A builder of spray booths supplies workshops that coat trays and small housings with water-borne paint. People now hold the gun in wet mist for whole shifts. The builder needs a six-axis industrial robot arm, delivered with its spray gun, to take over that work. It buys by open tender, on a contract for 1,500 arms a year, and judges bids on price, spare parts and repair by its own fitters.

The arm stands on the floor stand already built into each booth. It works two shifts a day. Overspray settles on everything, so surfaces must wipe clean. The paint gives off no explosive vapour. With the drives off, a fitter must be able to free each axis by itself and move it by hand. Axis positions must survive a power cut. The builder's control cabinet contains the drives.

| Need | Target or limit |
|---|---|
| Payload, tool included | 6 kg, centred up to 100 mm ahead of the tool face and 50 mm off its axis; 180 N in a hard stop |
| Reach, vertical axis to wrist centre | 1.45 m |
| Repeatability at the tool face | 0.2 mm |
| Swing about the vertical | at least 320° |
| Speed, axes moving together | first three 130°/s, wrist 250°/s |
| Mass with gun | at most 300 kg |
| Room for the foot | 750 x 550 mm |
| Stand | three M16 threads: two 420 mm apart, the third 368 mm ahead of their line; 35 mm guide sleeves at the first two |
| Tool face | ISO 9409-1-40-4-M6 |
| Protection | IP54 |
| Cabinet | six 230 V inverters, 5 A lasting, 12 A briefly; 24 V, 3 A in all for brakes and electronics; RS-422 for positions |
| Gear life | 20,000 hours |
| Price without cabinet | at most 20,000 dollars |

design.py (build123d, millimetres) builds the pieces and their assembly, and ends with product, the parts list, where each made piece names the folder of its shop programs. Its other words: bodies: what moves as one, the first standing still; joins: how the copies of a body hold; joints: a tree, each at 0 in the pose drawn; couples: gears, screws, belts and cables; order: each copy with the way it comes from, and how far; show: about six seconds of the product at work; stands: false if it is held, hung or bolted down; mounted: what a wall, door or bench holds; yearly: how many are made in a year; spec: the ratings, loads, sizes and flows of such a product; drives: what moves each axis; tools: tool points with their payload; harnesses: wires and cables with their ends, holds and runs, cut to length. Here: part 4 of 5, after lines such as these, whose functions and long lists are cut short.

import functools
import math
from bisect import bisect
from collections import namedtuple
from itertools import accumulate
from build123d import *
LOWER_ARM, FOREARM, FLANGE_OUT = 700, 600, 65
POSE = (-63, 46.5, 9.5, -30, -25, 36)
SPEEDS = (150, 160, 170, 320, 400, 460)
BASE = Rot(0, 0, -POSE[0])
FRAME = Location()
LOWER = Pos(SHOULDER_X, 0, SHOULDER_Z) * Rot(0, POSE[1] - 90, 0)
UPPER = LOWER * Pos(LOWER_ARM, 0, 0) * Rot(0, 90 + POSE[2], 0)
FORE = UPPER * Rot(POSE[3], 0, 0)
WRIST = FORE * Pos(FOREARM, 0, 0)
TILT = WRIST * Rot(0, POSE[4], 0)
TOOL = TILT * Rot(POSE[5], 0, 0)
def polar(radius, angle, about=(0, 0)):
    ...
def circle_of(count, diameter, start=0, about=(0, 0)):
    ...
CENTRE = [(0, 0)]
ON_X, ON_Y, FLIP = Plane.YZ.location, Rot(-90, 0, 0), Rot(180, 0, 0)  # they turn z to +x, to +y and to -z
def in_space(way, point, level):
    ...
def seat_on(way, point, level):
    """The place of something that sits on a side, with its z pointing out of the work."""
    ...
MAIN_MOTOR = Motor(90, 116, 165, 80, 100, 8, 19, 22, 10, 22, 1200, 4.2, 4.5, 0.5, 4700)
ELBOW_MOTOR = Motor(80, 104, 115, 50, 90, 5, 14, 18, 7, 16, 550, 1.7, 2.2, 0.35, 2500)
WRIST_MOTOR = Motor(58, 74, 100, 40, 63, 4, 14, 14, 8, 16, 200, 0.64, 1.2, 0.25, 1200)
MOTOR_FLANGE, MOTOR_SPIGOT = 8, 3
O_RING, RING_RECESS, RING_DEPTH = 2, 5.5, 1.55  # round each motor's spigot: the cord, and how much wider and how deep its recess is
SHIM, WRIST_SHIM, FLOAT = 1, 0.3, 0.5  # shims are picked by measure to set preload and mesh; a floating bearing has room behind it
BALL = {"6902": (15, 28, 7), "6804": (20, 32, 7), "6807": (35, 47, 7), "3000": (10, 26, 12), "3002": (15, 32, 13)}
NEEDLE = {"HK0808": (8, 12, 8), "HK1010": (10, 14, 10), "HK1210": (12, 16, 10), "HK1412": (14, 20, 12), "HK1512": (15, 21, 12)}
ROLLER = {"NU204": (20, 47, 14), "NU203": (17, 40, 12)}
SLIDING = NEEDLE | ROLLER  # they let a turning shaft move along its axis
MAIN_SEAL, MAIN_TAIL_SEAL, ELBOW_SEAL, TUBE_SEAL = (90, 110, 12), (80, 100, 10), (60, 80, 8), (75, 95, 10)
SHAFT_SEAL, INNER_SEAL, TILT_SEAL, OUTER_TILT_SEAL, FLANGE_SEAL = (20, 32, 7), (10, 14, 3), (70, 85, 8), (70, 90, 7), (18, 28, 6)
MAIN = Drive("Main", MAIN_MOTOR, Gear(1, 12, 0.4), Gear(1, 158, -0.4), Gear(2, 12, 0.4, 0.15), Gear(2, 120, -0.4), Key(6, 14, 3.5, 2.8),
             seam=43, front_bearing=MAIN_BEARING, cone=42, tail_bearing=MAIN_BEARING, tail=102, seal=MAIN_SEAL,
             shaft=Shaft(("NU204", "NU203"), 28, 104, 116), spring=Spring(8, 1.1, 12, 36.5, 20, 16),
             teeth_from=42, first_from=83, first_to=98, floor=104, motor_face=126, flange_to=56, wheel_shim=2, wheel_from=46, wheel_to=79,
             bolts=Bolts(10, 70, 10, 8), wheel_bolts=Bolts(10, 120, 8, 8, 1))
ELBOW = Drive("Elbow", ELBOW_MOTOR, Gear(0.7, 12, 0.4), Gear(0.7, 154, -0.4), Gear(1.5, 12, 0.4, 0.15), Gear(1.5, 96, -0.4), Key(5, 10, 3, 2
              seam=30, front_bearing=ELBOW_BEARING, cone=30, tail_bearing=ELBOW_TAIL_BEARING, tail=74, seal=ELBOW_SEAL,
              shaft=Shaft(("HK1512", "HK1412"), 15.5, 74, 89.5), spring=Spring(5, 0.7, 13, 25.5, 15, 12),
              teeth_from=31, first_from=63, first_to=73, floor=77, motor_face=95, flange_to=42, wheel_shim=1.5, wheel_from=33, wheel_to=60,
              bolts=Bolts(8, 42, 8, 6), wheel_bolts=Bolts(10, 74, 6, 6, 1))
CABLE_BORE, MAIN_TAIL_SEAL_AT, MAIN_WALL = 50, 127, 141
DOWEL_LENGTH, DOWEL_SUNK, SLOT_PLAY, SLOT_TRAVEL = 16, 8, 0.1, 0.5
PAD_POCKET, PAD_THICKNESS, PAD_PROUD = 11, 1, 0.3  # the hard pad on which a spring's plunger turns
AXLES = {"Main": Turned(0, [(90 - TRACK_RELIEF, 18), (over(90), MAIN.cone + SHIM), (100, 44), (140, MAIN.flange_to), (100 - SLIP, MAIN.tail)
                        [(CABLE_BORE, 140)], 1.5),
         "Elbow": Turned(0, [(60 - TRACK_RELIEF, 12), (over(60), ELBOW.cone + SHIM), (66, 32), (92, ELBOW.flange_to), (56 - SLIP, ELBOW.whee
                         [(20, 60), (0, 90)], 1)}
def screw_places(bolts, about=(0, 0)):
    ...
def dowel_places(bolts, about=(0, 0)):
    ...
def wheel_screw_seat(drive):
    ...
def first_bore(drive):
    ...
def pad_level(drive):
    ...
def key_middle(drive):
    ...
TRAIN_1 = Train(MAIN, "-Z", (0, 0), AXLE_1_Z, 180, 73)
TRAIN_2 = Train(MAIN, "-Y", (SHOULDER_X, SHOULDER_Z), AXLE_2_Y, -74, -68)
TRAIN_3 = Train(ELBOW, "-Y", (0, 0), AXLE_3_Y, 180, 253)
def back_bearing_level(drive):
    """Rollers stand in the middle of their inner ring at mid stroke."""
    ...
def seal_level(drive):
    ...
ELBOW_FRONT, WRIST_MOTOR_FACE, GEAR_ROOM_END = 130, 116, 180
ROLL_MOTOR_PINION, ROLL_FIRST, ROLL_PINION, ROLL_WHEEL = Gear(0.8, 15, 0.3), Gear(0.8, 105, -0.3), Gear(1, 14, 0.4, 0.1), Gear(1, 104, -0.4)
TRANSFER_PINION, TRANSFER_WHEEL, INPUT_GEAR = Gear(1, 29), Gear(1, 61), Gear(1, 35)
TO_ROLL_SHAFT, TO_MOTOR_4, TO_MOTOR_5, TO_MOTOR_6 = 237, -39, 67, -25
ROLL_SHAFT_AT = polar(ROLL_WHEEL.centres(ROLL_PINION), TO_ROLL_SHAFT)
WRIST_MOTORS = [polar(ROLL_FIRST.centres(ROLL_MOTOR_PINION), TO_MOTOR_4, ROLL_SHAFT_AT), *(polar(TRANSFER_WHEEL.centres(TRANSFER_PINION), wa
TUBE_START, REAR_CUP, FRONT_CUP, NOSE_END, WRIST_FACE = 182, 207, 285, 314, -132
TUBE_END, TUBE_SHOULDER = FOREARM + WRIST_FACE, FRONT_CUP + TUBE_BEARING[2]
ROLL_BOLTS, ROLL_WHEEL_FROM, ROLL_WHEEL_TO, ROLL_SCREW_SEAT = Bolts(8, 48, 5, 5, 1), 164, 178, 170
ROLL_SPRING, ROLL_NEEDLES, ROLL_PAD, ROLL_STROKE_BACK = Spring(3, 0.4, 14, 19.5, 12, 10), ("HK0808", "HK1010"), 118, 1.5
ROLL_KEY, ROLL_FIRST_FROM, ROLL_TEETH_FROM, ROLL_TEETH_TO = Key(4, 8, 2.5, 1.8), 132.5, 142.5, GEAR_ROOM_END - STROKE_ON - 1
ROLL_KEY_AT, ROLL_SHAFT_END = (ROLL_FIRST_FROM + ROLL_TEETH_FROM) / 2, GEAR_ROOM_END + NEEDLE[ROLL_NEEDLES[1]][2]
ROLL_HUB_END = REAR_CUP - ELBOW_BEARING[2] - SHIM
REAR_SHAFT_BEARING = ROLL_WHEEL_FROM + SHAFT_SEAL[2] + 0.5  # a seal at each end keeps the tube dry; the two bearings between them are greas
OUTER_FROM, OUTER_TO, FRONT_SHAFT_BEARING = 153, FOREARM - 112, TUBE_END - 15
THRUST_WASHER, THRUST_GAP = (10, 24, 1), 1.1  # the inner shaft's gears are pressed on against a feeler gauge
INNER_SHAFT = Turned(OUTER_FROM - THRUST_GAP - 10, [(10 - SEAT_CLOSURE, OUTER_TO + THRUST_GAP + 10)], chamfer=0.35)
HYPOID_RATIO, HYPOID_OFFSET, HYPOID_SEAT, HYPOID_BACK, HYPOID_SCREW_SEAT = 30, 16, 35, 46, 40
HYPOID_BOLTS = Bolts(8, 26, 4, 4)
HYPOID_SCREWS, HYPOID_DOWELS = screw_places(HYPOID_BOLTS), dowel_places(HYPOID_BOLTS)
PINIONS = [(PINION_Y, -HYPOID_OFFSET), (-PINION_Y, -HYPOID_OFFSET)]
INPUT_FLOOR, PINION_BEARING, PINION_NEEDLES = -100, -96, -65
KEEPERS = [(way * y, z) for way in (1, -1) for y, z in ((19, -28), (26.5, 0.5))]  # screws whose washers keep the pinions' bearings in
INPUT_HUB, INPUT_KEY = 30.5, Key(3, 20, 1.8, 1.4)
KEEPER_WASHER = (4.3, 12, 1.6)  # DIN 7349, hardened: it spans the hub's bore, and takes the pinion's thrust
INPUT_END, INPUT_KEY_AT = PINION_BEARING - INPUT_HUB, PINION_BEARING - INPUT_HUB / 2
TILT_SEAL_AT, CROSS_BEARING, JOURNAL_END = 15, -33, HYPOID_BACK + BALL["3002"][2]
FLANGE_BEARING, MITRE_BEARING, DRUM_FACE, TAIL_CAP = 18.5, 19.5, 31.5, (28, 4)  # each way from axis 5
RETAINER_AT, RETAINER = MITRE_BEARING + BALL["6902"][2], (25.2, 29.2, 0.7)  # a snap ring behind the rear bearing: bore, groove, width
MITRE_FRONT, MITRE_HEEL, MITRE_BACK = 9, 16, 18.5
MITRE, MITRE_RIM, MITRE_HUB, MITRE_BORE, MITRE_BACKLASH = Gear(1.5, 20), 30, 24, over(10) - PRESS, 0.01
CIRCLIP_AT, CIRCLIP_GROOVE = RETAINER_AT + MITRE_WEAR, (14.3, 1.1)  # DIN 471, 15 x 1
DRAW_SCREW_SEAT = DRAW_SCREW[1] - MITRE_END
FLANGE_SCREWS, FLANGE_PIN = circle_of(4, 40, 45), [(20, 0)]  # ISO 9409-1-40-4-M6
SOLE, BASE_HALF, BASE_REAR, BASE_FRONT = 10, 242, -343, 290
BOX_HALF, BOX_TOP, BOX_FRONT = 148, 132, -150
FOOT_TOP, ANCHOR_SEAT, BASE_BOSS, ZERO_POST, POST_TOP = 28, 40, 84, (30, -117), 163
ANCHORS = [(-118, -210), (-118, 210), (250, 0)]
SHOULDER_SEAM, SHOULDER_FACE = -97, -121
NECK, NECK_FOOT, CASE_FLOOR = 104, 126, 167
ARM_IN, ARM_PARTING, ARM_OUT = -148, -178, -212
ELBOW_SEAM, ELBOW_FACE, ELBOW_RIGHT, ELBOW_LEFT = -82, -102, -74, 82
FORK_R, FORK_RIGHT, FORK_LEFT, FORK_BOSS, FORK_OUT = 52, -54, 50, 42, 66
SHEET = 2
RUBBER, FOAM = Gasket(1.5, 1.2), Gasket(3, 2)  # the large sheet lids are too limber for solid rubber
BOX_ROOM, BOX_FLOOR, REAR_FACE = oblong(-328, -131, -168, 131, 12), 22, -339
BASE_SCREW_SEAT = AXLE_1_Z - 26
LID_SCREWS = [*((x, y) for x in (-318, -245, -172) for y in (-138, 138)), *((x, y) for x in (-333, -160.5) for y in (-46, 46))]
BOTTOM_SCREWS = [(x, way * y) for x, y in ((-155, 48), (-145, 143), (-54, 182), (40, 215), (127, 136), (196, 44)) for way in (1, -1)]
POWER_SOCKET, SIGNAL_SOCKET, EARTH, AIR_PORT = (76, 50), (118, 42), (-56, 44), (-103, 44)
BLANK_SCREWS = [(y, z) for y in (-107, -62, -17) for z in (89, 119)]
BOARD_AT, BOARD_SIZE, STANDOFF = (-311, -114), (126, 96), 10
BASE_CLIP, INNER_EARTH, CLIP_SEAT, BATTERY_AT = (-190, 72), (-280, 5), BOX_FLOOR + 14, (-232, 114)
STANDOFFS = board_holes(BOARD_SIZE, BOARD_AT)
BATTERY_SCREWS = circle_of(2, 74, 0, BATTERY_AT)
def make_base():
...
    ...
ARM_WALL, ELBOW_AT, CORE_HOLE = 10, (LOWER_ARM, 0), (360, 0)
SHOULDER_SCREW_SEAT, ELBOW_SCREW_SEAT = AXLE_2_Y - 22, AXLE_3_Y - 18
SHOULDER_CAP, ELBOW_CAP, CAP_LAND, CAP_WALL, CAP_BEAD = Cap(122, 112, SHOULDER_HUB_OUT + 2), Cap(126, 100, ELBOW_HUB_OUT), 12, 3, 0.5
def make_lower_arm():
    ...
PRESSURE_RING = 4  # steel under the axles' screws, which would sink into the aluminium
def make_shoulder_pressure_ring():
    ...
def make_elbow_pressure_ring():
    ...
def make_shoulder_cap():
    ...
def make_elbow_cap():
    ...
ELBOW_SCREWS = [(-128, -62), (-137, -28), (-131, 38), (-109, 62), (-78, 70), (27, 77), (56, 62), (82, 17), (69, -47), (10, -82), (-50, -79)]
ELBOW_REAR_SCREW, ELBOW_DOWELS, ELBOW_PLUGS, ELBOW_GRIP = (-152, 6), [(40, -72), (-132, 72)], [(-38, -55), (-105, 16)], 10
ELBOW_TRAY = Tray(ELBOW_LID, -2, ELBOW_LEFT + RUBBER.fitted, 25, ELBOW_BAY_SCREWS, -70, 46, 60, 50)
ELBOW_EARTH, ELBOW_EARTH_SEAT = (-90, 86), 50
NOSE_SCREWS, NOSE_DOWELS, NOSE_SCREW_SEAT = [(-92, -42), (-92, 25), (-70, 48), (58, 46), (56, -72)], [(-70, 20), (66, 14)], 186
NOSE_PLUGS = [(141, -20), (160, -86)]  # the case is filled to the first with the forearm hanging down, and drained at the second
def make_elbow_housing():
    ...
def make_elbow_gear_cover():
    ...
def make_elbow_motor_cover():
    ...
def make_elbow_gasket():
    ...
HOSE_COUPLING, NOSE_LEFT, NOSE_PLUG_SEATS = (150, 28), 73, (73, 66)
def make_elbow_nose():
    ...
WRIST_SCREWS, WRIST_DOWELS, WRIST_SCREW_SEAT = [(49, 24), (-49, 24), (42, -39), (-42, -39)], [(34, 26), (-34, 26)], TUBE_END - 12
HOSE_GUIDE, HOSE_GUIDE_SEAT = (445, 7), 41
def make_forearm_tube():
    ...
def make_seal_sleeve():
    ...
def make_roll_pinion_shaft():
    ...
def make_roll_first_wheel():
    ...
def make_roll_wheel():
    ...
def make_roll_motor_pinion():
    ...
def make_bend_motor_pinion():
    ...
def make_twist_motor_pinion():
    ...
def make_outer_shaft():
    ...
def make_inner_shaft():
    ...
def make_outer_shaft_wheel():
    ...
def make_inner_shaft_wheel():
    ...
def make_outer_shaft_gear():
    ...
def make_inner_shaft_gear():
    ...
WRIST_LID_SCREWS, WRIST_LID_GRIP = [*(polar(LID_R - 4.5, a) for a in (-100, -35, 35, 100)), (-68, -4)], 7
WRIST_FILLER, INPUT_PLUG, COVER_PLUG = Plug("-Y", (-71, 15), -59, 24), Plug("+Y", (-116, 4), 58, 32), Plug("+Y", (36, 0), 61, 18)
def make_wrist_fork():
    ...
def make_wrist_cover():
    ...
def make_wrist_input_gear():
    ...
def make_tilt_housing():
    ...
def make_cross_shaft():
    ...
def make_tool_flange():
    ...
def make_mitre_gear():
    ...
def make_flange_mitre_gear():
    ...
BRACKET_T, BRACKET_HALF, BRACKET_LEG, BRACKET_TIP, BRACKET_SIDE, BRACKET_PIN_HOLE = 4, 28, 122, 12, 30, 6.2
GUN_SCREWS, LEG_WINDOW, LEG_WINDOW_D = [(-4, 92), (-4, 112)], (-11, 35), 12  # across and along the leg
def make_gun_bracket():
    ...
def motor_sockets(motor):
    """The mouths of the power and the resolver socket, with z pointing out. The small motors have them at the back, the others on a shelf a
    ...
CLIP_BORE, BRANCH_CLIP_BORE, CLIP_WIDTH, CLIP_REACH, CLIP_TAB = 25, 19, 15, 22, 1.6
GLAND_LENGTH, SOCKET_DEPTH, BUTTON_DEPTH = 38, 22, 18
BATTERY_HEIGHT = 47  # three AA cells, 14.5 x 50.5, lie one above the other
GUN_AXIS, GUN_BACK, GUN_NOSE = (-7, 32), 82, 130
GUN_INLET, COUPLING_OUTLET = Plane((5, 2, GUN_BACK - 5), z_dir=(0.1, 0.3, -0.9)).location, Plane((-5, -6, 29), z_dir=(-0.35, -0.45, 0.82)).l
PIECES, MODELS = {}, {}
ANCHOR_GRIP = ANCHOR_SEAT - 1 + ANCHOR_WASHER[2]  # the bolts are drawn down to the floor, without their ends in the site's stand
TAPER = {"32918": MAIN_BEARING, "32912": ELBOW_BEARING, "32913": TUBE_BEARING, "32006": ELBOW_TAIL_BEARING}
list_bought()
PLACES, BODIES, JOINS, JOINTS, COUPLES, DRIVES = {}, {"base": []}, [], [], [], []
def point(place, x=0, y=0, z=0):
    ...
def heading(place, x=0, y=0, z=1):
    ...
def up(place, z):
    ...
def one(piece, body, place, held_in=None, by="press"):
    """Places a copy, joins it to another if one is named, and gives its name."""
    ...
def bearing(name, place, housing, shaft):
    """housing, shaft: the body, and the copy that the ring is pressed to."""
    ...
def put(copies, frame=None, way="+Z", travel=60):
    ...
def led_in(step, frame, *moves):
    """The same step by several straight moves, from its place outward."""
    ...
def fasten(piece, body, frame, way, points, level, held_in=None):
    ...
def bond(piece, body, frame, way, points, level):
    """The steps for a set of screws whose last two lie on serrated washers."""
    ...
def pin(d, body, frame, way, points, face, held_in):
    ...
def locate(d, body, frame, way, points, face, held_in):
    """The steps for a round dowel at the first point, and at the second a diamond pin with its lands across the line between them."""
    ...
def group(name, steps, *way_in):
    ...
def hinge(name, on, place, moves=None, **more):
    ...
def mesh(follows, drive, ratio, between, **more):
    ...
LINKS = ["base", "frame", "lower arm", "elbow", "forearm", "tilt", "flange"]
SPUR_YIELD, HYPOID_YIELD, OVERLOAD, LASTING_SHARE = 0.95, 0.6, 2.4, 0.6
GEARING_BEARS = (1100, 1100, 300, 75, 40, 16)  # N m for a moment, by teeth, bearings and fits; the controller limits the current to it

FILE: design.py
def servo(size, axis, name, body, place, pinion_piece, pinion_place, ratio, efficiency=SPUR_YIELD, **more):
    """A motor with its pinion and O-ring. Gives the steps of that, and the pinion."""
    motor = {"Main": MAIN_MOTOR, "Elbow": ELBOW_MOTOR, "Wrist": WRIST_MOTOR}[size]
    case, rotor = one(f"{size} motor", body, place), one(f"{size} motor rotor", f"{name} rotor", place)
    pinion = one(pinion_piece, f"{name} rotor", pinion_place, rotor)
    hinge(f"{name} rotor", body, place)
    torque, most = motor.torque * ratio * efficiency, GEARING_BEARS[axis - 1]
    DRIVES.append({"joint": f"axis {axis}", "by": [case, rotor], "rated": int(min(torque, LASTING_SHARE * most)), "peak": int(min(OVERLOAD * torque, most)),
                   "speed": SPEEDS[axis - 1], "brake": True, **more})
    return [put([case, rotor]), put(pinion, place, "-Z", 30), put(one(f"{size} motor O-ring", body, up(place, -RING_DEPTH / 2)), place, "-Z")], pinion


def preload(size, body, pad, spring):
    """A spring and its plunger go into a pinion shaft's end, with grease that holds them there."""
    return [put(one(f"{size} {piece}", body, up(pad, level)), pad, "-Z") for piece, level in (("preload spring", spring.plunger), ("plunger", 0))]


def gear_train(train, axis, name, frame, body, axle_body, housing, cover, axle_turn):
    """Gears, bearings and motor of one of axes 1 to 3. Gives the steps that fill the gear case, those that ready its cover, and those that fit the motor."""
    drive, size, shaft_body = train.drive, train.drive.name, f"{name} shaft"
    turn_z, hand = (Location(), 1) if train.way == "-Z" else (ON_Y, -1)
    axle_at, shaft_at, motor_at = (frame * Pos(in_space(train.way, p, train.zero)) * turn_z for p in (train.axle, train.shaft, train.motor))
    shaft_turn = drive.pinion.meshing(drive.wheel, axle_turn, hand * train.to_shaft)
    rotor_turn = drive.motor_pinion.meshing(drive.first, shaft_turn, hand * train.to_motor)
    axle_at, shaft_at = axle_at * Rot(0, 0, axle_turn), shaft_at * Rot(0, 0, shaft_turn)

    front, back = drive.shaft.bearings
    shaft = one(f"{size} pinion shaft", shaft_body, shaft_at)
    first = one(f"{size} first wheel", shaft_body, shaft_at, shaft)
    shaft_steps = [put(shaft), put(one(f"{size} key", shaft_body, shaft_at * Pos(first_bore(drive) / 2 - drive.key.sunk, 0, key_middle(drive))), shaft_at, "+X", 10), put(first, shaft_at)]
    # Taper and cylindrical roller bearings come apart: each ring is pressed to its own piece first, and they meet as the case is filled and closed.
    journal = [shaft_body, shaft] if front in ROLLER else [shaft_body]
    back_rings = bearing(back, up(shaft_at, back_bearing_level(drive)), [body, housing], journal)
    front_rings = bearing(front, up(shaft_at, drive.seam - SLIDING[front][2]), [body, cover], journal)
    if front in ROLLER:
        shaft_steps += [put(back_rings.pop(), shaft_at), put(front_rings.pop(), shaft_at, "-Z")]

    taper = {size: name for name, size in TAPER.items()}
    axle, wheel = one(f"{size} axle", axle_body, axle_at), one(f"{size} wheel", axle_body, axle_at)
    front_cup, front_cone = bearing(taper[drive.front_bearing], up(axle_at, drive.cone - drive.front_bearing[2]), [body, cover], [axle_body, axle])
    tail_cup, tail_cone = bearing(taper[drive.tail_bearing], up(axle_at, drive.tail + drive.tail_bearing[2]) * FLIP, [body, housing], [axle_body, axle])
    axle_steps = [put(axle), pin(drive.wheel_bolts.dowel, axle_body, axle_at, "+Z", dowel_places(drive.wheel_bolts), drive.flange_to, axle),
                  put(one(f"{size} wheel shim", axle_body, up(axle_at, drive.flange_to)), axle_at, "+Z", 100), put(wheel, axle_at, "+Z", 100),
                  fasten(f"{size} wheel screw", axle_body, axle_at, "+Z", screw_places(drive.wheel_bolts), wheel_screw_seat(drive)),
                  put(one(f"{size} shim", axle_body, up(axle_at, drive.cone)), axle_at, "-Z"), put(front_cone, axle_at, "-Z"), put(tail_cone, axle_at),
                  *locate(drive.bolts.dowel, axle_body, axle_at, "-Z", dowel_places(drive.bolts), 0, axle)]
    if axis == 1:
        axle_steps.append(put(one("Cable liner", axle_body, up(axle_at, AXLES[size].outside[-1][1]), axle), axle_at, "+Z", LINER_LENGTH + 10))
    tail_seal = [put(one("Main tail seal", body, up(axle_at, MAIN_TAIL_SEAL_AT + MAIN_TAIL_SEAL[2]) * FLIP, housing), axle_at, "-Z", 110)] if drive is MAIN else []
    # Wedge teeth cannot pass each other's thick ends: the shaft is meshed from the side, and goes in together with the axle.
    meshing = group(shaft_body, shaft_steps, axle_at * Rot(0, 0, hand * train.to_shaft - axle_turn), "+X", 100)
    filling = [*tail_seal, put(tail_cup, axle_at, "-Z", 100), put(back_rings, axle_at, "-Z", 90),
               *group(f"{name} gears", [*axle_steps, *meshing], axle_at, "-Z", 130), *preload(size, shaft_body, up(shaft_at, pad_level(drive)), drive.spring)]
    # The gear covers, the nose, the roll wheel on its tube, the wrist and its cover close metal to metal on liquid flange sealant, which is no piece
    closing = [put(cover), put(one(f"{size} seal", body, up(axle_at, seal_level(drive)), cover), axle_at),
               put(one("Thrust pad", body, up(shaft_at, pad_level(drive) - PAD_THICKNESS), cover, "glue"), axle_at),
               put(front_rings, axle_at), put(front_cup, axle_at)]

    ratios = drive.wheel.teeth / drive.pinion.teeth, drive.first.teeth / drive.motor_pinion.teeth
    flange = up(motor_at, drive.motor_face) * Rot(0, 0, hand * (train.to_motor + SOCKET_SIDES[axis]))
    motor_steps, pinion = servo(size, axis, name, body, flange, f"{size} motor pinion", up(motor_at, drive.motor_face - drive.motor.stub_length) * Rot(0, 0, rotor_turn) * FLIP, math.prod(ratios))
    fitting = [*group(f"{name} motor", motor_steps, flange, "+Z", 220),
               fasten(f"{size} motor screw", body, flange, "+Z", circle_of(4, drive.motor.circle, 45), MOTOR_FLANGE)]
    hinge(shaft_body, body, up(shaft_at, drive.first_from))
    mesh(shaft_body, f"axis {axis}", ratios[0] * (1 if axle_body == LINKS[axis - 1] else -1), [shaft, wheel])
    mesh(f"{name} rotor", shaft_body, -ratios[1], [pinion, first])
    return filling, closing, fitting


SOCKET_SIDES = {1: -90, 2: 180, 3: 180}  # where each large motor has its sockets, from the line of its gears


def tray_steps(tray, name, body, frame, fittings=()):
    """A motor cover gets its hose gland on the bench. Gives that step, and those that fit gasket and cover."""
    cover = one(f"{name} motor cover", body, frame)
    gasket = one(f"{name} gasket", body, frame * Pos(0, tray.seat + (RUBBER.free - RUBBER.fitted) / 2, 0) * Plane.XZ.location)
    bench, closing = group(f"{body} motor cover", [put(cover), fasten("Hose gland", body, frame * gland_seat(tray), "+Z", CENTRE, 0), *fittings], frame, "+Y")
    return bench, [put(gasket, frame, "+Y"), closing, *bond("Motor cover screw", body, frame, "+Y", tray.screws, tray.seat + TRAY_GRIP)]


def brake_release():
    on_cover, board_level = functools.partial(fasten, body="frame", frame=FRAME), BRAKE_BOARD_SEAT - STANDOFF
    return [on_cover("Standoff", way="-Y", points=BRAKE_STANDOFFS, level=BRAKE_BOARD_SEAT), on_cover("Brake board", way="-Y", points=[BRAKE_BOARD_AT], level=board_level),
            on_cover("Board screw", way="-Y", points=BRAKE_STANDOFFS, level=board_level - BOARD_THICKNESS), on_cover("Brake button", way="+Y", points=BRAKE_BUTTONS, level=BUTTON_SEAT)]


def clip_steps(body, place, clip="Harness clip"):
    return [put(one(clip, body, place), place, "+Z", 30), fasten("Clip screw", body, place, "+Z", CENTRE, CLIP_TAB)]

def gearbox_unit():
    frame, lower, upper = (one(name, "frame", FRAME) for name in ("Frame", "Turn gear cover", "Shoulder gear cover"))
    steps, motors = [put(frame)], []
    for train, axis, name, axle_body, cover, axle_turn, screws, dowels, plugs, plug_seat in (
            (TRAIN_1, 1, "turn", "base", lower, -POSE[0], CASE_SCREWS, CASE_DOWELS, [CASE_PLUG], CASE_FLOOR + 1),
            (TRAIN_2, 2, "shoulder", "lower arm", upper, POSE[1] - 90, SHOULDER_SCREWS, SHOULDER_DOWELS, SHOULDER_PLUGS, SHOULDER_FACE + 4)):
        filling, closing, fitting = gear_train(train, axis, name, FRAME, "frame", axle_body, frame, cover, axle_turn)
        seam = train.zero + MAIN.seam
        steps += [*filling, *locate(8, "frame", FRAME, train.way, dowels, seam, frame), *group(f"{name} cover", closing, FRAME, train.way, 80),
                  fasten("Gear cover screw", "frame", FRAME, train.way, screws, seam - COVER_GRIP), fasten("Oil plug", "frame", FRAME, train.way, plugs, plug_seat)]
        motors += fitting
    motors[1:3] = led_in(motors[1], FRAME, (0, 0, 24), (25, 0, 0), (0, 0, 24), (0, 150, 0)), motors[2] | {"travel": 330}
    caps = [one("Access cap", "frame", Pos(*p, access_level(p) - ACCESS_SEAT), frame) for p in TRAIN_1.motor_screws]
    stop = seat_on("-Y", TRAIN_2.axle, STOP_SEAT) * Rot(0, 0, STOP_WAY)
    block = one("Shoulder stop", "frame", stop)
    dampers = [one("Shoulder damper", "frame", stop * Rot(0, 0, way * 1.5 * STOP_HALF), block, "glue") for way in (1, -1)]
    return [*steps, put(block, stop), fasten("Stop bolt", "frame", FRAME, "-Y", [STOP_BOLT], STOP_SEAT - 12), put(dampers, stop),
            *motors, put(caps, FRAME), fasten("Oil plug", "frame", FRAME, "+Y", [FILLER], FILLER_SEAT),
            *bond("Earth screw", "frame", FRAME, "+Y", [FRAME_EARTH], FRAME_CLIP_SEAT - 2), *clip_steps("frame", seat_on("+Y", FRAME_CLIP, FRAME_CLIP_SEAT)),
            *clip_steps("frame", seat_on("+Y", PLATE_CLIP, FRAME_CLIP_SEAT) * Rot(0, 0, -90), "Branch clip"), fasten("Plate post", "frame", FRAME, "+Y", PLATE_POSTS, FRAME_CLIP_SEAT),
            fasten("Plug plate", "frame", FRAME, "-Y", CENTRE, PLATE_FACE) | {"from": [0, 1, 0], "travel": 110}, fasten("Clip screw", "frame", FRAME, "+Y", PLATE_POSTS, PLATE_FACE)]


def base_steps():
    base = one("Base", "base", BASE)
    board = one("Measurement board", "base", BASE * Pos(*BOARD_AT, BOX_FLOOR + STANDOFF))
    on_base, blank = functools.partial(fasten, body="base", frame=BASE), REAR_FACE - RUBBER.fitted - SHEET
    return [put(base), *group("gearbox unit", gearbox_unit(), BASE, "+Z", 80), on_base("Axle screw", way="-Z", points=screw_places(MAIN.bolts), level=BASE_SCREW_SEAT),
            *(on_base(name, way="-X", points=points, level=level) for name, points, level in (
                ("Power socket", [POWER_SOCKET], REAR_FACE), ("Signal socket", [SIGNAL_SOCKET], REAR_FACE), ("Air port plug", [AIR_PORT], REAR_FACE))),
            *bond("Earth screw", "base", BASE, "-X", [EARTH], REAR_FACE), *bond("Earth screw", "base", BASE, "+Z", [INNER_EARTH], CLIP_SEAT - 2),
            put(one("Blank gasket", "base", BASE * Pos(REAR_FACE - sum(RUBBER) / 2, 0, 0) * ON_X), BASE, "-X"),
            put(one("Blank plate", "base", BASE * Pos(blank, 0, 0) * ON_X), BASE, "-X"), *bond("Blank plate screw", "base", BASE, "-X", BLANK_SCREWS, blank),
            on_base("Standoff", way="+Z", points=STANDOFFS, level=BOX_FLOOR), put(board, BASE, "+Z", 110),
            on_base("Board screw", way="+Z", points=STANDOFFS, level=BOX_FLOOR + STANDOFF + BOARD_THICKNESS),
            on_base("Battery", way="+Z", points=[BATTERY_AT], level=BOX_FLOOR), on_base("Battery screw", way="+Z", points=BATTERY_SCREWS, level=BOX_FLOOR + CLIP_TAB),
            *clip_steps("base", BASE * Pos(*BASE_CLIP, CLIP_SEAT) * Rot(0, 0, -90))]


def forearm_unit():
    """The nose with the tube, its wheel and the two drive shafts."""
    nose, tube, axis = one("Elbow nose", "elbow", UPPER), one("Forearm tube", "forearm", FORE), FORE * ON_X
    outer, inner, wheel = one("Outer shaft", "outer shaft", axis), one("Inner shaft", "inner shaft", axis), one("Roll wheel", "forearm", axis)
    for name in ("outer shaft", "inner shaft"):
        hinge(name, "forearm", up(axis, NOSE_END))
    ahead, behind = functools.partial(put, frame=axis, way="+Z"), functools.partial(put, frame=axis, way="-Z")
    # The front cone goes on warm, behind the seal; the tube's collar then presses the seal home through a split spacer.
    tube_steps = [put(tube), behind(one("Seal sleeve", "forearm", axis, tube), travel=140), behind(one("Tube seal", "elbow", up(axis, TUBE_SHOULDER + 1 + TUBE_SEAL[2]) * FLIP, nose), travel=140),
                  behind(bearing("32913", up(axis, FRONT_CUP), ["elbow", nose], ["forearm", tube]), travel=130), pin(5, "forearm", FORE, "-X", dowel_places(ROLL_BOLTS), TUBE_START, tube)]
    return [put(nose), *group("tube", tube_steps, axis, "+Z", 150), behind(bearing("32912", up(axis, REAR_CUP) * FLIP, ["elbow", nose], ["forearm", tube]), travel=90),
            behind(bearing(ROLL_NEEDLES[1], UPPER * ON_X * Pos(*ROLL_SHAFT_AT, GEAR_ROOM_END), ["elbow", nose], ["roll shaft"])),
            behind(one("Elbow shim", "forearm", up(axis, ROLL_HUB_END)), travel=70), behind(wheel, travel=70),
            fasten("Roll wheel screw", "forearm", FORE, "-X", screw_places(ROLL_BOLTS), ROLL_SCREW_SEAT),
            behind(bearing("6804", up(axis, REAR_SHAFT_BEARING), ["forearm", wheel], ["outer shaft", outer])), ahead(outer, travel=330),
            behind(one("Drive shaft seal", "forearm", up(axis, ROLL_WHEEL_FROM + SHAFT_SEAL[2]) * FLIP, wheel)),
            ahead(bearing("6804", up(axis, FRONT_SHAFT_BEARING), ["forearm"], ["outer shaft", outer])), ahead(one("Drive shaft seal", "forearm", up(axis, TUBE_END - 7.5), tube)),
            behind(one("Outer shaft wheel", "outer shaft", up(axis, OUTER_FROM), outer)), ahead(one("Outer shaft gear", "outer shaft", up(axis, OUTER_TO - 9), outer)),
            behind(bearing("HK1010", up(axis, OUTER_FROM + 0.5), ["outer shaft", outer], ["inner shaft"])), ahead(bearing("HK1010", up(axis, OUTER_TO - 14), ["outer shaft", outer], ["inner shaft"])),
            ahead(one("Inner shaft seal", "outer shaft", up(axis, OUTER_TO - 0.5 - INNER_SEAL[2]), outer)),
            *group("inner shaft", [put(inner), ahead(one("Inner shaft gear", "inner shaft", up(axis, OUTER_TO + THRUST_GAP), inner)),
                                   behind(one("Thrust washer", "inner shaft", up(axis, OUTER_TO + THRUST_GAP - THRUST_WASHER[2])), travel=360)], axis, "+Z", 360),
            behind(one("Thrust washer", "inner shaft", up(axis, OUTER_FROM - THRUST_GAP))), behind(one("Inner shaft wheel", "inner shaft", up(axis, INNER_SHAFT.start), inner)),
            *(fasten("Oil plug", "elbow", UPPER, "+Y", [plug], seat) for plug, seat in zip(NOSE_PLUGS, NOSE_PLUG_SEATS))]


def wrist_drives(housing):
    """Motors 4 to 6 and the intermediate shaft of axis 4, in the elbow housing's front wall."""
    shaft_turn = ROLL_PINION.meshing(ROLL_WHEEL, POSE[3], TO_ROLL_SHAFT)
    shaft_at = UPPER * ON_X * Pos(*ROLL_SHAFT_AT) * Rot(0, 0, shaft_turn)
    ratios = ROLL_WHEEL.teeth / ROLL_PINION.teeth, ROLL_FIRST.teeth / ROLL_MOTOR_PINION.teeth, TRANSFER_WHEEL.teeth / TRANSFER_PINION.teeth
    shaft = one("Roll pinion shaft", "roll shaft", shaft_at)
    first = one("Roll first wheel", "roll shaft", shaft_at, shaft)
    hinge("roll shaft", "elbow", up(shaft_at, 150))
    mesh("roll shaft", "axis 4", -ratios[0], [shaft, "Roll wheel-1"])
    trains = (("roll", ROLL_MOTOR_PINION.meshing(ROLL_FIRST, shaft_turn, TO_MOTOR_4), "roll shaft", first, ratios[1], ratios[0], SPUR_YIELD, {}),
              ("bend", TRANSFER_PINION.meshing(TRANSFER_WHEEL, POSE[3], TO_MOTOR_5), "outer shaft", "Outer shaft wheel-1", ratios[2], HYPOID_RATIO, HYPOID_YIELD, {"with": "axis 4"}),
              ("twist", TRANSFER_PINION.meshing(TRANSFER_WHEEL, POSE[3], TO_MOTOR_6), "inner shaft", "Inner shaft wheel-1", ratios[2], HYPOID_RATIO, HYPOID_YIELD * SPUR_YIELD, {"with": "axis 5"}))
    steps = []
    for axis, at, (name, rotor_turn, driven, wheel, ratio, onward, efficiency, more) in zip((4, 5, 6), WRIST_MOTORS, trains):
        flange = UPPER * ON_X * Pos(*at, WRIST_MOTOR_FACE)
        motor_steps, pinion = servo("Wrist", axis, name, "elbow", flange * FLIP, f"{name.title()} motor pinion",
                                    up(flange, WRIST_MOTOR.stub_length) * Rot(0, 0, rotor_turn), ratio * onward, efficiency, **more)
        mesh(f"{name} rotor", driven, ratio, [pinion, wheel])
        steps += [{"group": f"{name} motor", "steps": motor_steps}, led_in(put(f"@{name} motor"), UPPER, (-50, 0, 0), (0, 130, 0)),
                  led_in(fasten("Wrist motor screw", "elbow", UPPER, "-X", circle_of(4, WRIST_MOTOR.circle, 45, at), WRIST_MOTOR_FACE - MOTOR_FLANGE), UPPER, (-120, 0, 0), (0, 130, 0))]
    shaft_steps = [put(shaft), put(one("Roll key", "roll shaft", shaft_at * Pos(6 - ROLL_KEY.sunk, 0, ROLL_KEY_AT)), shaft_at, "+X", 10), put(first, shaft_at, "-Z"),
                   *preload("Roll", "roll shaft", up(shaft_at, ROLL_PAD), ROLL_SPRING)]
    return [*steps, put(one("Thrust pad", "elbow", up(shaft_at, ROLL_PAD - PAD_THICKNESS), housing, "glue"), shaft_at),
            put(bearing(ROLL_NEEDLES[0], up(shaft_at, ELBOW_FRONT - NEEDLE[ROLL_NEEDLES[0]][2]), ["elbow", housing], ["roll shaft"]), shaft_at), *group("roll shaft", shaft_steps, shaft_at)]


def wrist_unit():
    fork, fore, left, right = one("Wrist fork", "forearm", WRIST), WRIST * ON_X, TILT * ON_Y, TILT * ON_Y * FLIP
    flange_at = TOOL * ON_X
    cross_at = right * Rot(0, 0, 180 / MITRE.teeth - POSE[5])
    drum, cross, flange = one("Tilt housing", "tilt", left), one("Cross shaft", "cross shaft", cross_at), one("Tool flange", "flange", flange_at)
    mitres = one("Mitre gear", "cross shaft", cross_at, cross), one("Flange mitre gear", "flange", flange_at * FLIP, flange)
    wheels = one("Bend hypoid wheel", "tilt", left), one("Twist hypoid wheel", "cross shaft", cross_at)
    cover = one("Wrist cover", "forearm", WRIST)
    hinge("cross shaft", "tilt", up(right, HYPOID_SEAT))
    mesh("cross shaft", "axis 6", 1, list(mitres))
    # Shims: the right one sets the wheel of axis 6, the cross bearing's that of axis 5, the left one the preload; each pinion and each mitre gear has its own.
    cross_steps = [put(cross), pin(HYPOID_BOLTS.dowel, "cross shaft", cross_at, "+Z", HYPOID_DOWELS, HYPOID_SEAT, cross), put(wheels[1], right),
                   fasten("Hypoid screw", "cross shaft", cross_at, "+Z", HYPOID_SCREWS, HYPOID_SCREW_SEAT),
                   put(bearing("3002", up(right, HYPOID_BACK), ["forearm", fork], ["cross shaft", cross]), right), put(bearing("6807", up(left, CROSS_BEARING), ["tilt"], ["cross shaft", cross]), left),
                   put(one("Mitre shim", "cross shaft", up(right, MITRE_BACK)), left), put(mitres[0], left)]
    tail = flange_at * FLIP
    mitre_steps = [put(mitres[1]), put(one("Mitre spring", "flange", up(tail, MITRE_HEEL)), tail), put(one("Flange shim", "flange", up(tail, MITRE_BEARING - SHIM)), tail)]
    drum_steps = [put(drum), *(put(bearing("6902", up(end, level), ["tilt", drum], ["flange"]), end) for end, level in ((flange_at, FLANGE_BEARING), (tail, MITRE_BEARING))),
                  put(one("Bearing retainer", "tilt", up(tail, RETAINER_AT), drum, "snap"), tail),
                  put(one("Flange seal", "tilt", up(flange_at, FLANGE_BEARING + 7.5 + FLANGE_SEAL[2]) * FLIP, drum), flange_at),
                  {"group": "flange gear", "steps": mitre_steps}, led_in(put("@flange gear"), TILT, (13, 0, 0), (0, -60, 0)),
                  put(one("Circlip", "flange", up(tail, CIRCLIP_AT), mitres[1], "snap"), tail),
                  put(one("Tail cap", "tilt", up(tail, DRUM_FACE - TAIL_CAP[1]), drum), tail), put(one("Cross bearing shim", "tilt", up(left, CROSS_BEARING + 7)), right)]
    # The right wheel is wider than the seals, so it goes in before them.
    steps = [put(fork), put(one("Wrist shim", "forearm", up(right, JOURNAL_END)), left, "+Z", 130), *group("cross shaft", cross_steps, left, "+Z", 130),
             put(one("Tilt seal", "forearm", up(right, TILT_SEAL_AT), fork), left, "+Z", 90), *group("tilt housing", drum_steps, left, "+Z", 130),
             put(one("Outer tilt seal", "forearm", up(left, TILT_SEAL_AT), fork), left), pin(HYPOID_BOLTS.dowel, "tilt", left, "+Z", HYPOID_DOWELS, HYPOID_SEAT, drum),
             put(wheels[0], left), fasten("Hypoid screw", "tilt", left, "+Z", HYPOID_SCREWS, HYPOID_SCREW_SEAT),
             put(bearing("3002", up(left, HYPOID_BACK), ["forearm", cover], ["tilt", drum]), left), put(one("Wrist shim", "forearm", up(left, JOURNAL_END)), left), put(cover, left),
             fasten("Wrist cover screw", "forearm", WRIST, "+Y", WRIST_LID_SCREWS, FORK_LEFT + WRIST_LID_GRIP), put(flange, flange_at, "+Z", 90),
             put(one("Draw screw", "flange", up(flange_at, DRAW_SCREW_SEAT)), flange_at, "+Z", 100),
             *(put(one("Wrist damper", "forearm", up(side, WRIST_DAMPER_SEAT), fork, "glue"), side) for side in (WRIST, WRIST * FLIP))]
    gears = []
    for name, at, wheel, joint, shaft in (("bend", PINIONS[0], wheels[0], "axis 5", "outer"), ("twist", PINIONS[1], wheels[1], "cross shaft", "inner")):
        place, body = fore * Pos(*at) * Rot(0, 0, INPUT_GEAR.meshing(INPUT_GEAR, 0, math.degrees(math.atan2(at[1], at[0])))), f"{name} pinion"
        pinion = one(f"{name.title()} hypoid pinion", body, place)
        gear = one("Wrist input gear", body, up(place, PINION_BEARING) * FLIP if shaft == "inner" else up(place, INPUT_END))
        hinge(body, "forearm", up(place, PINION_NEEDLES))
        mesh(body, joint, HYPOID_RATIO, [pinion, wheel], unit=True)
        mesh(f"{shaft} shaft", body, -1, [f"{shaft.title()} shaft gear-1", gear])
        pinion_steps = [put(pinion), put(bearing("3000", up(place, PINION_BEARING), ["forearm", fork], [body, pinion]), fore, "-Z"),
                        put(one("Wrist key", body, place * Pos(5 - INPUT_KEY.sunk, 0, INPUT_KEY_AT)), place, "+X", 10)]
        steps += [put(bearing("HK1210", up(place, PINION_NEEDLES), ["forearm", fork], [body]), fore, "-Z", 90),
                  put(one("Pinion shim", "forearm", up(place, PINION_BEARING + BALL["3000"][2])), fore, "-Z"), *group(body, pinion_steps, fore, "-Z", 110)]
        gears += [put(gear, fore, "-Z"), fasten("Keeper washer", body, place, "-Z", CENTRE, INPUT_END), fasten("Keeper screw", body, place, "-Z", CENTRE, INPUT_END - KEEPER_WASHER[2])]
    return [*steps, fasten("Pinion keeper", "forearm", WRIST, "-X", KEEPERS, PINION_BEARING), fasten("Pinion keeper screw", "forearm", WRIST, "-X", KEEPERS, PINION_BEARING - KEEPER_WASHER[2]),
            *gears, *(fasten("Wrist oil plug", "forearm", WRIST, plug.way, [plug.at], plug.seat) for plug in (WRIST_FILLER, INPUT_PLUG, COVER_PLUG)),
            *locate(5, "forearm", WRIST, "-X", WRIST_DOWELS, WRIST_FACE, fork)]


def upper_arm():
    housing, cover = one("Elbow housing", "elbow", UPPER), one("Elbow gear cover", "elbow", UPPER)
    filling, closing, fitting = gear_train(TRAIN_3, 3, "elbow", UPPER, "elbow", "lower arm", housing, cover, -90 - POSE[2])
    dampers = [one("Elbow damper", "elbow", UPPER * seat_on("-Y", p, ELBOW_FACE + 2), cover, "glue") for p in ELBOW_DAMPERS]
    return [put(housing), *filling, *locate(6, "elbow", UPPER, "-Y", ELBOW_DOWELS, ELBOW_SEAM, housing), *group("elbow cover", closing, UPPER, "-Y"),
            fasten("Elbow cover screw", "elbow", UPPER, "-Y", [*ELBOW_SCREWS, ELBOW_REAR_SCREW], ELBOW_SEAM - ELBOW_GRIP), fasten("Oil plug", "elbow", UPPER, "-Y", ELBOW_PLUGS, ELBOW_FACE + 3),
            put(dampers, UPPER, "-Y"), *wrist_drives(housing), *fitting, *bond("Earth screw", "elbow", UPPER, "+Y", [ELBOW_EARTH], ELBOW_EARTH_SEAT),
            *locate(6, "elbow", UPPER, "+X", NOSE_DOWELS, ELBOW_FRONT, housing),
            *group("forearm", forearm_unit(), UPPER, "+X", 80), fasten("Nose screw", "elbow", UPPER, "+X", NOSE_SCREWS, NOSE_SCREW_SEAT),
            *group("wrist", wrist_unit(), UPPER, "+X"),
            *(led_in(fasten("Wrist screw", "forearm", FORE, "-X", pair, WRIST_SCREW_SEAT), FORE, (-35, 0, 0), (0, 0, 3 * pair[0][1])) for pair in (WRIST_SCREWS[:2], WRIST_SCREWS[2:]))]


def hub_steps(name, screw, bolts, seat, at=(0, 0)):
    return [put(one(f"{name} pressure ring", "lower arm", LOWER * seat_on("-Y", at, seat)), LOWER, "-Y", 100),
            fasten(screw, "lower arm", LOWER, "-Y", screw_places(bolts, at), seat - PRESSURE_RING)]


def arm_steps():
    arm = one("Lower arm", "lower arm", LOWER)
    caps = [one(name, "lower arm", LOWER * seat_on("-Y", at, cap.seat), arm, "snap") for name, cap, at in (("Shoulder cap", SHOULDER_CAP, (0, 0)), ("Elbow cap", ELBOW_CAP, ELBOW_AT))]
    return [*group("lower arm", [put(arm), fasten("Core cap", "lower arm", LOWER, "+Y", [CORE_HOLE], ARM_IN - 7, arm)], LOWER, "-Y"),
            *hub_steps("Shoulder", "Axle screw", MAIN.bolts, SHOULDER_SCREW_SEAT), *group("upper arm", upper_arm(), LOWER, "+Y"),
            *hub_steps("Elbow", "Elbow axle screw", ELBOW.bolts, ELBOW_SCREW_SEAT, ELBOW_AT), put(caps, LOWER, "-Y", 20)]


GUN = TOOL * Pos(FLANGE_OUT, 0, 0) * ON_X


def last_steps():
    """The base is shut under the laid harness. The hose is threaded through both covers on the bench; at each end the gasket goes on, then the plugs, then the cover.
    The robot is bolted down and gets its gun."""
    gun = [one("Spray gun", "flange", GUN), one("Air cap", "flange", GUN * Pos(*GUN_AXIS, GUN_NOSE))]
    bench, (at_frame, at_elbow) = zip(tray_steps(BAY_TRAY, "Frame", "frame", FRAME, brake_release()), tray_steps(ELBOW_TRAY, "Elbow", "elbow", UPPER))
    bottom = SOLE - FOAM.fitted - SHEET
    return [put(one("Bottom gasket", "base", up(BASE, SOLE - sum(FOAM) / 2)), BASE, "-Z", 20), put(one("Bottom plate", "base", up(BASE, bottom)), BASE, "-Z", 20),
            *bond("Lid screw", "base", BASE, "-Z", BOTTOM_SCREWS, bottom), *bench, *at_frame, *at_elbow,
            put(one("Box gasket", "base", up(BASE, BOX_TOP - (FOAM.free - FOAM.fitted) / 2)), BASE, "-X", 200), put(one("Box lid", "base", up(BASE, BOX_TOP + FOAM.fitted)), BASE, "-X", 200),
            *bond("Lid screw", "base", BASE, "+Z", LID_SCREWS, BOX_TOP + FOAM.fitted + SHEET),
            *(led_in(fasten(piece, "base", BASE, "+Z", [(x, y)], level), BASE, (0, 0, ANCHOR_GRIP + 5), (0, y, 0) if y else (x, 0, 0))
              for x, y in ANCHORS for piece, level in (("Anchor washer", ANCHOR_SEAT - 1), ("Anchor bolt", ANCHOR_GRIP))),
            fasten("Dowel 6", "flange", GUN, "+Z", FLANGE_PIN, BRACKET_T + 1 - DOWEL_LENGTH, "Tool flange-1"),
            put(one("Gun bracket", "flange", GUN), GUN), fasten("Tool screw", "flange", GUN, "+Z", FLANGE_SCREWS, BRACKET_T),
            put(gun, GUN, "+X"), fasten("Tool screw", "flange", GUN, "-X", GUN_SCREWS, -BRACKET_SIDE - BRACKET_T),
            fasten("Hose coupling", "elbow", UPPER, "+Y", [HOSE_COUPLING], NOSE_LEFT), *clip_steps("forearm", FORE * Pos(*HOSE_GUIDE, HOSE_GUIDE_SEAT) * Rot(0, 0, -90), "Hose guide")]


ORDER = [*base_steps(), *arm_steps(), *last_steps()]


# ---------------------------------------------------------------- wiring
# The cabinet holds the supplies, the six inverters and the two-channel stop circuit, which cuts the inverters and the brake rail.
#   Motors 1 to 6   3 x 230 V from one inverter each, 4.5, 4.5, 2.2 and 3 x 1.2 A: power socket 1 to 24, with their earths
#   Brakes          24 V 2.1 A from the brake contactor, or 24 V through each one's release button: power socket 25 to 27, fused on the brake board
#   Earth           power socket 28 to 30 to a screw each in base, frame and elbow; the covers by their bonding screws; an outer lead to the stand
#   Resolvers       excited and read by the measurement board, one screened cable each with a twisted pair for each winding; the six thermistors lie in series in them
#   That board      24 V 0.3 A and RS-422 by the signal socket; the 10.8 V battery keeps its counts; it earths the screens through its standoffs
# Through axis 1 the wires and cables lie loose and greased in the liner, so that each twists by itself: half a turn on the 400 mm that lie along the axis.
# The harness from the base is drawn down through the liner while the base is open below. It ends at motors 1 and 2 and at the plug plate; a second one goes on through the hose.
MOTORS = [MAIN_MOTOR, MAIN_MOTOR, ELBOW_MOTOR, WRIST_MOTOR, WRIST_MOTOR, WRIST_MOTOR]
SIGNAL_NETS = ["+24V", "GND", "TX+", "TX-", "RX+", "RX-", "PTC0", "PTC6"]
BRAKE_FEED = ["BRAKE_24V", "RELEASE_24V", "0V"]
PHASES = {"U": "black", "V": "brown", "W": "grey", "PE": "green-yellow"}
CORE_COLOURS = ["white", "brown", "green", "yellow", "grey", "pink", "blue", "red"]
HOSE_WAY = [(-190, 250, 565), (-285, 290, 610), (-345, 325, 680), (-360, 350, 765), (-330, 365, 850), (-250, 370, 930), (-120, 355, 990), (70, 310, 1030), (290, 240, 1058), (420, 192, 1058)]
GUN_HOSE_WAY = [(680, -5, 72), (600, -15, 82), (517, -15, 66), (470, -15, 57), (445, -15, 56), (420, -15, 59), (380, -5, 66)]
GUN_HOSE_LOOP = [(320, 110, 70), (290, 290, 85), (180, 370, 125), (100, 240, 100)]
MOTOR_LEADS, RESOLVER_LEADS, INPUT_LEADS = (300, 425, 190, 260, 215, 185), (305, 425, 180, 270, 240, 175), (255, 245, 235, 215, 200, 190)
BEHIND_PLATE, BEFORE_PLATE = (190, 200, 220, 250, 280, 235, 250, 265, 285), range(315, 450, 15)  # the parting plugs' leads; staggered, to pass a gland's hole one by one


def resolver_nets(axis):
    """Pair by pair, and then the screen."""
    return ["EXC", "MID", f"SIN{axis}+", f"SIN{axis}-", f"COS{axis}+", f"COS{axis}-", f"PTC{axis - 1}", f"PTC{axis}", "SCREEN"]


def way_in(frame, *points):
    return [point(frame, *p) for p in points]

def lead_end(copy, by, place, pins=None):
    """An end whose wires leave along the place's z."""
    end = {"on": copy, "by": by, "at": point(place), "out": heading(place), "row": heading(place, 1, 0, 0)}
    return end | ({"pins": {str(n): point(place, *p) for n, p in enumerate(pins, 1)}} if pins else {})


def board_end(board, ref, **more):
    return {"board": f"{board} board-1", "ref": ref, **more}


def clip_hold(piece, n, bore):
    place = PLACES[piece][n - 1]
    return {"by": f"{piece}-{n}", "at": point(place, CLIP_REACH, 0, bore / 2 + 2.5), "along": heading(place, 0, 1, 0)}


def parting_ends(way):
    return {name: lead_end("Plug plate-1", kind, seat_on(way, at, PLATE_FACE)) | {"keyed": "numbered sleeve and lead length"} for name, (kind, at) in PARTING_PLUGS.items()}


def branch(name, *via):
    """A motor's six wires are braided over."""
    return {"via": list(via)} | ({"cover": "braid"} if name.startswith("motor") else {})


def lead_to_motor(harness, n, start, way, **more):
    """Adds a motor's two plugs and the runs to them."""
    copy = next(drive["by"][0] for drive in DRIVES if drive["joint"] == f"axis {n}")
    piece, number = copy.split("-")
    for name, plug, socket, leads in zip(("motor", "resolver"), PLUG_WINDOWS, motor_sockets(MOTORS[n - 1]), (MOTOR_LEADS, RESOLVER_LEADS)):
        harness["ends"][f"{name} {n}"] = lead_end(copy, plug, PLACES[piece][int(number) - 1] * socket) | {"keyed": "numbered sleeve and lead length", **more}
        harness["runs"].append(branch(name, start, leads[n - 1], *way, f"{name} {n}"))


def wire_axis(harness, n, sources, motor_end, signal_from, signal_to):
    """Adds an axis's phases, earth and brake wires, from these six pins, and its resolver cable."""
    motor = MOTORS[n - 1]
    size = 0.75 if motor is MAIN_MOTOR else 0.5
    kinds = [*((phase if phase == "PE" else f"{phase}{n}", f"{size} mm2 flex 600 V {colour}", motor.amps * (phase != "PE")) for phase, colour in PHASES.items()),
             *((net, f"0.25 mm2 flex {colour}", motor.brake_amps) for net, colour in ((f"BRAKE{n}", "red"), ("0V", "blue")))]
    harness["wires"] += [[net, source, f"{motor_end}.{pin}", *kind] for pin, (source, (net, *kind)) in enumerate(zip(sources, kinds), 1)]
    harness["cables"].append({"kind": "8x0.14 screened robot cable, four twisted pairs and a drain wire, for torsion of 540 degrees a metre each way", "d": 5.4, "from": signal_from, "to": signal_to,
                              "cores": [[net, str(pin), str(pin), colour, 0.03] for pin, (net, colour) in enumerate(zip(resolver_nets(n), [*CORE_COLOURS, "black"]), 1)]})


def arm_harness():
    cups = [*circle_of(15, 24), *circle_of(10, 15.5), *circle_of(5, 7)]
    ends = {"power": lead_end("Power socket-1", "solder", BASE * seat_on("+X", POWER_SOCKET, REAR_FACE + SOCKET_DEPTH), cups),
            "brake feed": board_end("Brake", "J1"), "brakes": board_end("Brake", "J2"),
            "earth": lead_end("Earth screw-3", "ring M6", BASE * Plane((*INNER_EARTH, CLIP_SEAT - 2), (0, 0, 1), (0, 1, 0)).location),
            "frame earth": lead_end("Earth screw-1", "ring M6", Plane(in_space("+Y", FRAME_EARTH, FRAME_CLIP_SEAT - 2), (0, 1, 0), (1, 0, 2)).location), **parting_ends("-Y")}
    holds = {"frame clip": clip_hold("Harness clip", 1, CLIP_BORE), "base clip": clip_hold("Harness clip", 2, CLIP_BORE), "plate clip": clip_hold("Branch clip", 1, BRANCH_CLIP_BORE)}
    runs = [["power", 135, "base clip"], ["power", 85, "earth"], ["frame clip", 150, *way_in(FRAME, (-25, 0, 555)), "frame earth"],
            *({"via": ["frame clip", length, *way_in(FRAME, (10, 12, 535), (x, 30, 480), (x, 50, 370)), plug], "cover": "braid"} for plug, length, x in (("brake feed", 340, 30), ("brakes", 385, 50))),
            ["base clip", 610, *way_in(BASE, (-110, 32, 48), (-30, 8, 62), (0, 0, 125), (0, 0, 300)), "frame clip"],
            {"via": ["frame clip", 180, *way_in(FRAME, (28, -4, 560)), "plate clip"], "cover": "ties"},
            *(branch(name, "plate clip", length, *way_in(FRAME, (195, 0, 572), (x + 0.3 * (x - PLATE_POSTS[0][0]), 2, z + 35)), name)
              for length, (name, (_, (x, z))) in zip(BEHIND_PLATE, PARTING_PLUGS.items()))]
    wires = [[net, f"power.{25 + k}", f"brake feed.{k + 1}", f"0.5 mm2 flex {colour}", 2.1] for k, (net, colour) in enumerate(zip(BRAKE_FEED, ("red", "orange", "blue")))]
    wires += [["PE", f"power.{pin}", f"{end}.1", "1.5 mm2 flex green-yellow"] for pin, end in enumerate(("earth", "frame earth", "earth link"), 28)]
    harness = {"name": "Arm", "after": "Elbow cap-1", "ends": ends, "holds": holds, "runs": runs, "wires": wires, "cables": []}
    for n, way in enumerate(([(12, 25, 545), (22, 52, 490), (-20, 58, 433)], [(30, 12, 540), (100, 60, 500), (175, 130, 385)]), 1):
        lead_to_motor(harness, n, "frame clip", way_in(FRAME, *way))
    for n, length in enumerate(INPUT_LEADS, 1):
        ends[f"input {n}"], link = board_end("Measurement", f"J{1 + n}", keyed="numbered sleeve"), "link " * (n > 2)
        runs.append([f"input {n}", length, *way_in(BASE, (-285, 10 * n - 65, 100), (-250, 34 + 3 * n, 62)), "base clip"])
        wire_axis(harness, n, [*(f"power.{4 * n - k}" for k in (3, 2, 1, 0)), f"brakes.{n}", f"brakes.{n + 6}"], f"motor {link}{n}", f"input {n}", f"resolver {link}{n}")
    return harness


def hose_harness():
    ends = {name: end | {"mates": f"Arm.{name}", "after": "Frame gasket-1"} for name, end in parting_ends("+Y").items()}
    ends["earth"] = lead_end("Earth screw-4", "ring M6", UPPER * Plane(in_space("+Y", ELBOW_EARTH, ELBOW_EARTH_SEAT), (0, 1, 0), (0, 0, -1)).location) | {"after": "Elbow gasket-1"}
    holds = {name: {"by": f"Hose gland-{n}", "at": point(place, 0, 0, GLAND_LENGTH - 20), "along": heading(place)}
             for n, (name, place) in enumerate(zip(("frame gland", "elbow gland"), PLACES["Hose gland"]), 1)}
    runs = [*(branch(name, name, length, *way_in(FRAME, (x - 35, 112, z + 5), (100, 140, 520), (30, 174, 528)), "frame gland")
              for length, (name, (_, (x, z))) in zip(BEFORE_PLATE, PARTING_PLUGS.items())),
            {"via": ["frame gland", 1590, *way_in(FRAME, *HOSE_WAY), "elbow gland"], "cover": "conduit 29"}, ["elbow gland", 190, *way_in(UPPER, (-58, 112, 26), (-80, 65, 30)), "earth"]]
    harness = {"name": "Hose", "after": "Hose gland-2", "ends": ends, "holds": holds, "runs": runs, "wires": [["PE", "earth link.1", "earth.1", "1.5 mm2 flex green-yellow"]], "cables": []}
    for n, way in enumerate(([(-58, 112, 26), (-69, 89, 30)], [(-66, 106, 14), (-38, 50, 0), (-32, 12, -62)], [(-62, 110, 22), (-46, 52, 44)], [(-62, 110, 18), (-42, 67, 10)]), 3):
        lead_to_motor(harness, n, "elbow gland", way_in(UPPER, *way), after="Elbow gasket-1")
        wire_axis(harness, n, [f"motor link {n}.{pin}" for pin in range(1, 7)], f"motor {n}", f"resolver link {n}", f"resolver {n}")
    return harness


def short_lead(name, unit, plug, way, size, nets, colours, amps, after="Battery-1"):
    """A lead from a unit to a board."""
    return {"name": name, "after": after, "ends": {"unit": unit, "plug": plug}, "runs": [{"via": ["unit", way[0], *way_in(BASE, *way[1:]), "plug"], "cover": "twisted"}],
            "wires": [[net, f"unit.{n}", f"plug.{n}", f"{size} mm2 flex {colour}", amps] for n, (net, colour) in enumerate(zip(nets, colours), 1)]}


def earth_lead():
    """It leaves the earth screw in a few loose turns and goes on to the stand."""
    coil = BASE * Pos(REAR_FACE - 13, EARTH[0] - 2, 12) * Rot(0, 0, 125)
    turns = [(1.5 * k + 7 * min(k, 3), *polar(9.5, 180 + 60 * k)) for k in range(26)]
    return {"name": "Earth", "ends": {"ring": lead_end("Earth screw-2", "ring M6", BASE * Pos(REAR_FACE, *EARTH) * Rot(0, 180, 0)),
                                      "stand": {"by": "open", "at": point(coil, 80, 22, -9.5), "out": heading(coil, -0.8, -0.6, 0)}},
            "runs": [{"via": ["ring", 283, *way_in(coil, *turns), "stand"], "dressed": True}],
            "wires": [["PE", "ring.1", "stand.1", "2.5 mm2 green-yellow"]]}


def gun_hoses():
    """Air and paint. The hoses slide in their guide, and draw on a loop beside the elbow"""
    ends = {"gun": lead_end("Spray gun-1", "fitting", GUN * GUN_INLET), "supply": lead_end("Hose coupling-1", "fitting", PLACES["Hose coupling"][0] * COUPLING_OUTLET)}
    return {"name": "Gun", "ends": ends, "runs": [["gun", 1075, *way_in(FORE, *GUN_HOSE_WAY), *way_in(UPPER, *GUN_HOSE_LOOP), "supply"]],
            "cables": [{"kind": "PU hose 6x4 blue", "d": 6, "from": "supply", "to": "gun"}] * 2}


HARNESSES = [arm_harness(), hose_harness(), earth_lead(), gun_hoses(),
             short_lead("Signal", lead_end("Signal socket-1", "solder", BASE * seat_on("+X", SIGNAL_SOCKET, REAR_FACE + SOCKET_DEPTH), circle_of(8, 10)), board_end("Measurement", "J1"),
                      [225, (-285, 105, 70), (-265, 40, 100)], 0.25, SIGNAL_NETS, CORE_COLOURS, 0.3),
             short_lead("Battery", lead_end("Battery-1", "lead", BASE * Pos(*BATTERY_AT, BOX_FLOOR + BATTERY_HEIGHT)), board_end("Measurement", "BT1"),
                      [205, (-215, 45, 105)], 0.25, ["BATTERY", "GND"], ["red", "black"], 0.02),
             *(short_lead(f"Button {n}", lead_end(f"Brake button-{n}", "lead", up(place, -BUTTON_DEPTH) * FLIP), board_end("Brake", f"J{2 + n}", keyed="numbered sleeve"),
                          [100], 0.25, ["RELEASE", f"BRAKE{n}"], ["orange", "red"], motor.brake_amps, "Brake button-6")
               for n, (place, motor) in enumerate(zip(PLACES["Brake button"], MOTORS), 1))]


def copies(name, shape=None):
    shape = MODELS[name]() if shape is None else shape
    return [place * shape for place in PLACES[name]]


if __name__ == "__main__":
    assembly = Compound(children=[
        *copies("Base", make_base()),  # Base
        *copies("Frame", make_frame()),  # Frame
        *copies("Turn gear cover", make_turn_gear_cover()),  # Turn gear cover
        *copies("Shoulder gear cover", make_shoulder_gear_cover()),  # Shoulder gear cover
        *copies("Frame motor cover", make_frame_motor_cover()),  # Frame motor cover
        *copies("Lower arm", make_lower_arm()),  # Lower arm
        *copies("Elbow housing", make_elbow_housing()),  # Elbow housing
        *copies("Elbow gear cover", make_elbow_gear_cover()),  # Elbow gear cover
        *copies("Elbow motor cover", make_elbow_motor_cover()),  # Elbow motor cover
        *copies("Elbow nose", make_elbow_nose()),  # Elbow nose
        *copies("Forearm tube", make_forearm_tube()),  # Forearm tube
        *copies("Wrist fork", make_wrist_fork()),  # Wrist fork
        *copies("Wrist cover", make_wrist_cover()),  # Wrist cover
        *copies("Box lid", make_box_lid()),  # Box lid
        *copies("Bottom plate", make_bottom_plate()),  # Bottom plate
        *copies("Blank plate", make_blank_plate()),  # Blank plate
        *copies("Gun bracket", make_gun_bracket()),  # Gun bracket
        *copies("Blank gasket", make_blank_gasket()),  # Blank gasket
        *copies("Frame gasket", make_frame_gasket()),  # Frame gasket
        *copies("Elbow gasket", make_elbow_gasket()),  # Elbow gasket
        *copies("Box gasket", make_box_gasket()),  # Box gasket
        *copies("Bottom gasket", make_bottom_gasket()),  # Bottom gasket
        *copies("Shoulder damper", make_shoulder_damper()),  # Shoulder damper
        *copies("Elbow damper", make_elbow_damper()),  # Elbow damper
        *copies("Wrist damper", make_wrist_damper()),  # Wrist damper
        *copies("Shoulder cap", make_shoulder_cap()),  # Shoulder cap
        *copies("Elbow cap", make_elbow_cap()),  # Elbow cap
        *copies("Measurement board", make_measurement_board()),  # Measurement board
        *copies("Brake board", make_brake_board()),  # Brake board
        *copies("Shoulder stop", make_shoulder_stop()),  # Shoulder stop
        *copies("Main axle", make_main_axle()),  # Main axle
        *copies("Elbow axle", make_elbow_axle()),  # Elbow axle
        *copies("Outer shaft", make_outer_shaft()),  # Outer shaft
        *copies("Cross shaft", make_cross_shaft()),  # Cross shaft
        *copies("Tilt housing", make_tilt_housing()),  # Tilt housing
        *copies("Tool flange", make_tool_flange()),  # Tool flange
        *copies("Shoulder pressure ring", make_shoulder_pressure_ring()),  # Shoulder pressure ring
        *copies("Elbow pressure ring", make_elbow_pressure_ring()),  # Elbow pressure ring
        *copies("Cable liner", make_cable_liner()),  # Cable liner
        *copies("Main preload spring", make_main_preload_spring()),  # Main preload spring
        *copies("Elbow preload spring", make_elbow_preload_spring()),  # Elbow preload spring
        *copies("Roll preload spring", make_roll_preload_spring()),  # Roll preload spring
        *copies("Thrust pad", make_thrust_pad()),  # Thrust pad
        *copies("Inner shaft", make_inner_shaft()),  # Inner shaft
        *copies("Main wheel shim", make_main_wheel_shim()),  # Main wheel shim
        *copies("Elbow wheel shim", make_elbow_wheel_shim()),  # Elbow wheel shim
        *copies("Plug plate", make_plug_plate()),  # Plug plate
        *copies("Main wheel", make_main_wheel()),  # Main wheel
        *copies("Main pinion shaft", make_main_pinion_shaft()),  # Main pinion shaft
        *copies("Main first wheel", make_main_first_wheel()),  # Main first wheel
        *copies("Main motor pinion", make_main_motor_pinion()),  # Main motor pinion
        *copies("Elbow wheel", make_elbow_wheel()),  # Elbow wheel
        *copies("Elbow pinion shaft", make_elbow_pinion_shaft()),  # Elbow pinion shaft
        *copies("Elbow first wheel", make_elbow_first_wheel()),  # Elbow first wheel
        *copies("Elbow motor pinion", make_elbow_motor_pinion()),  # Elbow motor pinion
        *copies("Roll wheel", make_roll_wheel()),  # Roll wheel
        *copies("Roll pinion shaft", make_roll_pinion_shaft()),  # Roll pinion shaft
        *copies("Roll first wheel", make_roll_first_wheel()),  # Roll first wheel
        *copies("Roll motor pinion", make_roll_motor_pinion()),  # Roll motor pinion
        *copies("Bend motor pinion", make_bend_motor_pinion()),  # Bend motor pinion
        *copies("Twist motor pinion", make_twist_motor_pinion()),  # Twist motor pinion
        *copies("Outer shaft wheel", make_outer_shaft_wheel()),  # Outer shaft wheel
        *copies("Inner shaft wheel", make_inner_shaft_wheel()),  # Inner shaft wheel
        *copies("Outer shaft gear", make_outer_shaft_gear()),  # Outer shaft gear
        *copies("Inner shaft gear", make_inner_shaft_gear()),  # Inner shaft gear
        *copies("Wrist input gear", make_wrist_input_gear()),  # Wrist input gear
        *copies("Mitre gear", make_mitre_gear()),  # Mitre gear
        *copies("Flange mitre gear", make_flange_mitre_gear()),  # Flange mitre gear
        *copies("Seal sleeve", make_seal_sleeve()),  # Seal sleeve
        *copies("Axle screw"),  # Axle screw
        *copies("Main wheel screw"),  # Main wheel screw
        *copies("Gear cover screw"),  # Gear cover screw
        *copies("Main motor screw"),  # Main motor screw
        *copies("Motor cover screw"),  # Motor cover screw
        *copies("Stop bolt"),  # Stop bolt
        *copies("Elbow axle screw"),  # Elbow axle screw
        *copies("Elbow wheel screw"),  # Elbow wheel screw
        *copies("Elbow cover screw"),  # Elbow cover screw
        *copies("Elbow motor screw"),  # Elbow motor screw
        *copies("Wrist motor screw"),  # Wrist motor screw
        *copies("Nose screw"),  # Nose screw
        *copies("Roll wheel screw"),  # Roll wheel screw
        *copies("Wrist screw"),  # Wrist screw
        *copies("Hypoid screw"),  # Hypoid screw
        *copies("Wrist cover screw"),  # Wrist cover screw
        *copies("Keeper screw"),  # Keeper screw
        *copies("Lid screw"),  # Lid screw
        *copies("Clip screw"),  # Clip screw
        *copies("Blank plate screw"),  # Blank plate screw
        *copies("Pinion keeper screw"),  # Pinion keeper screw
        *copies("Battery screw"),  # Battery screw
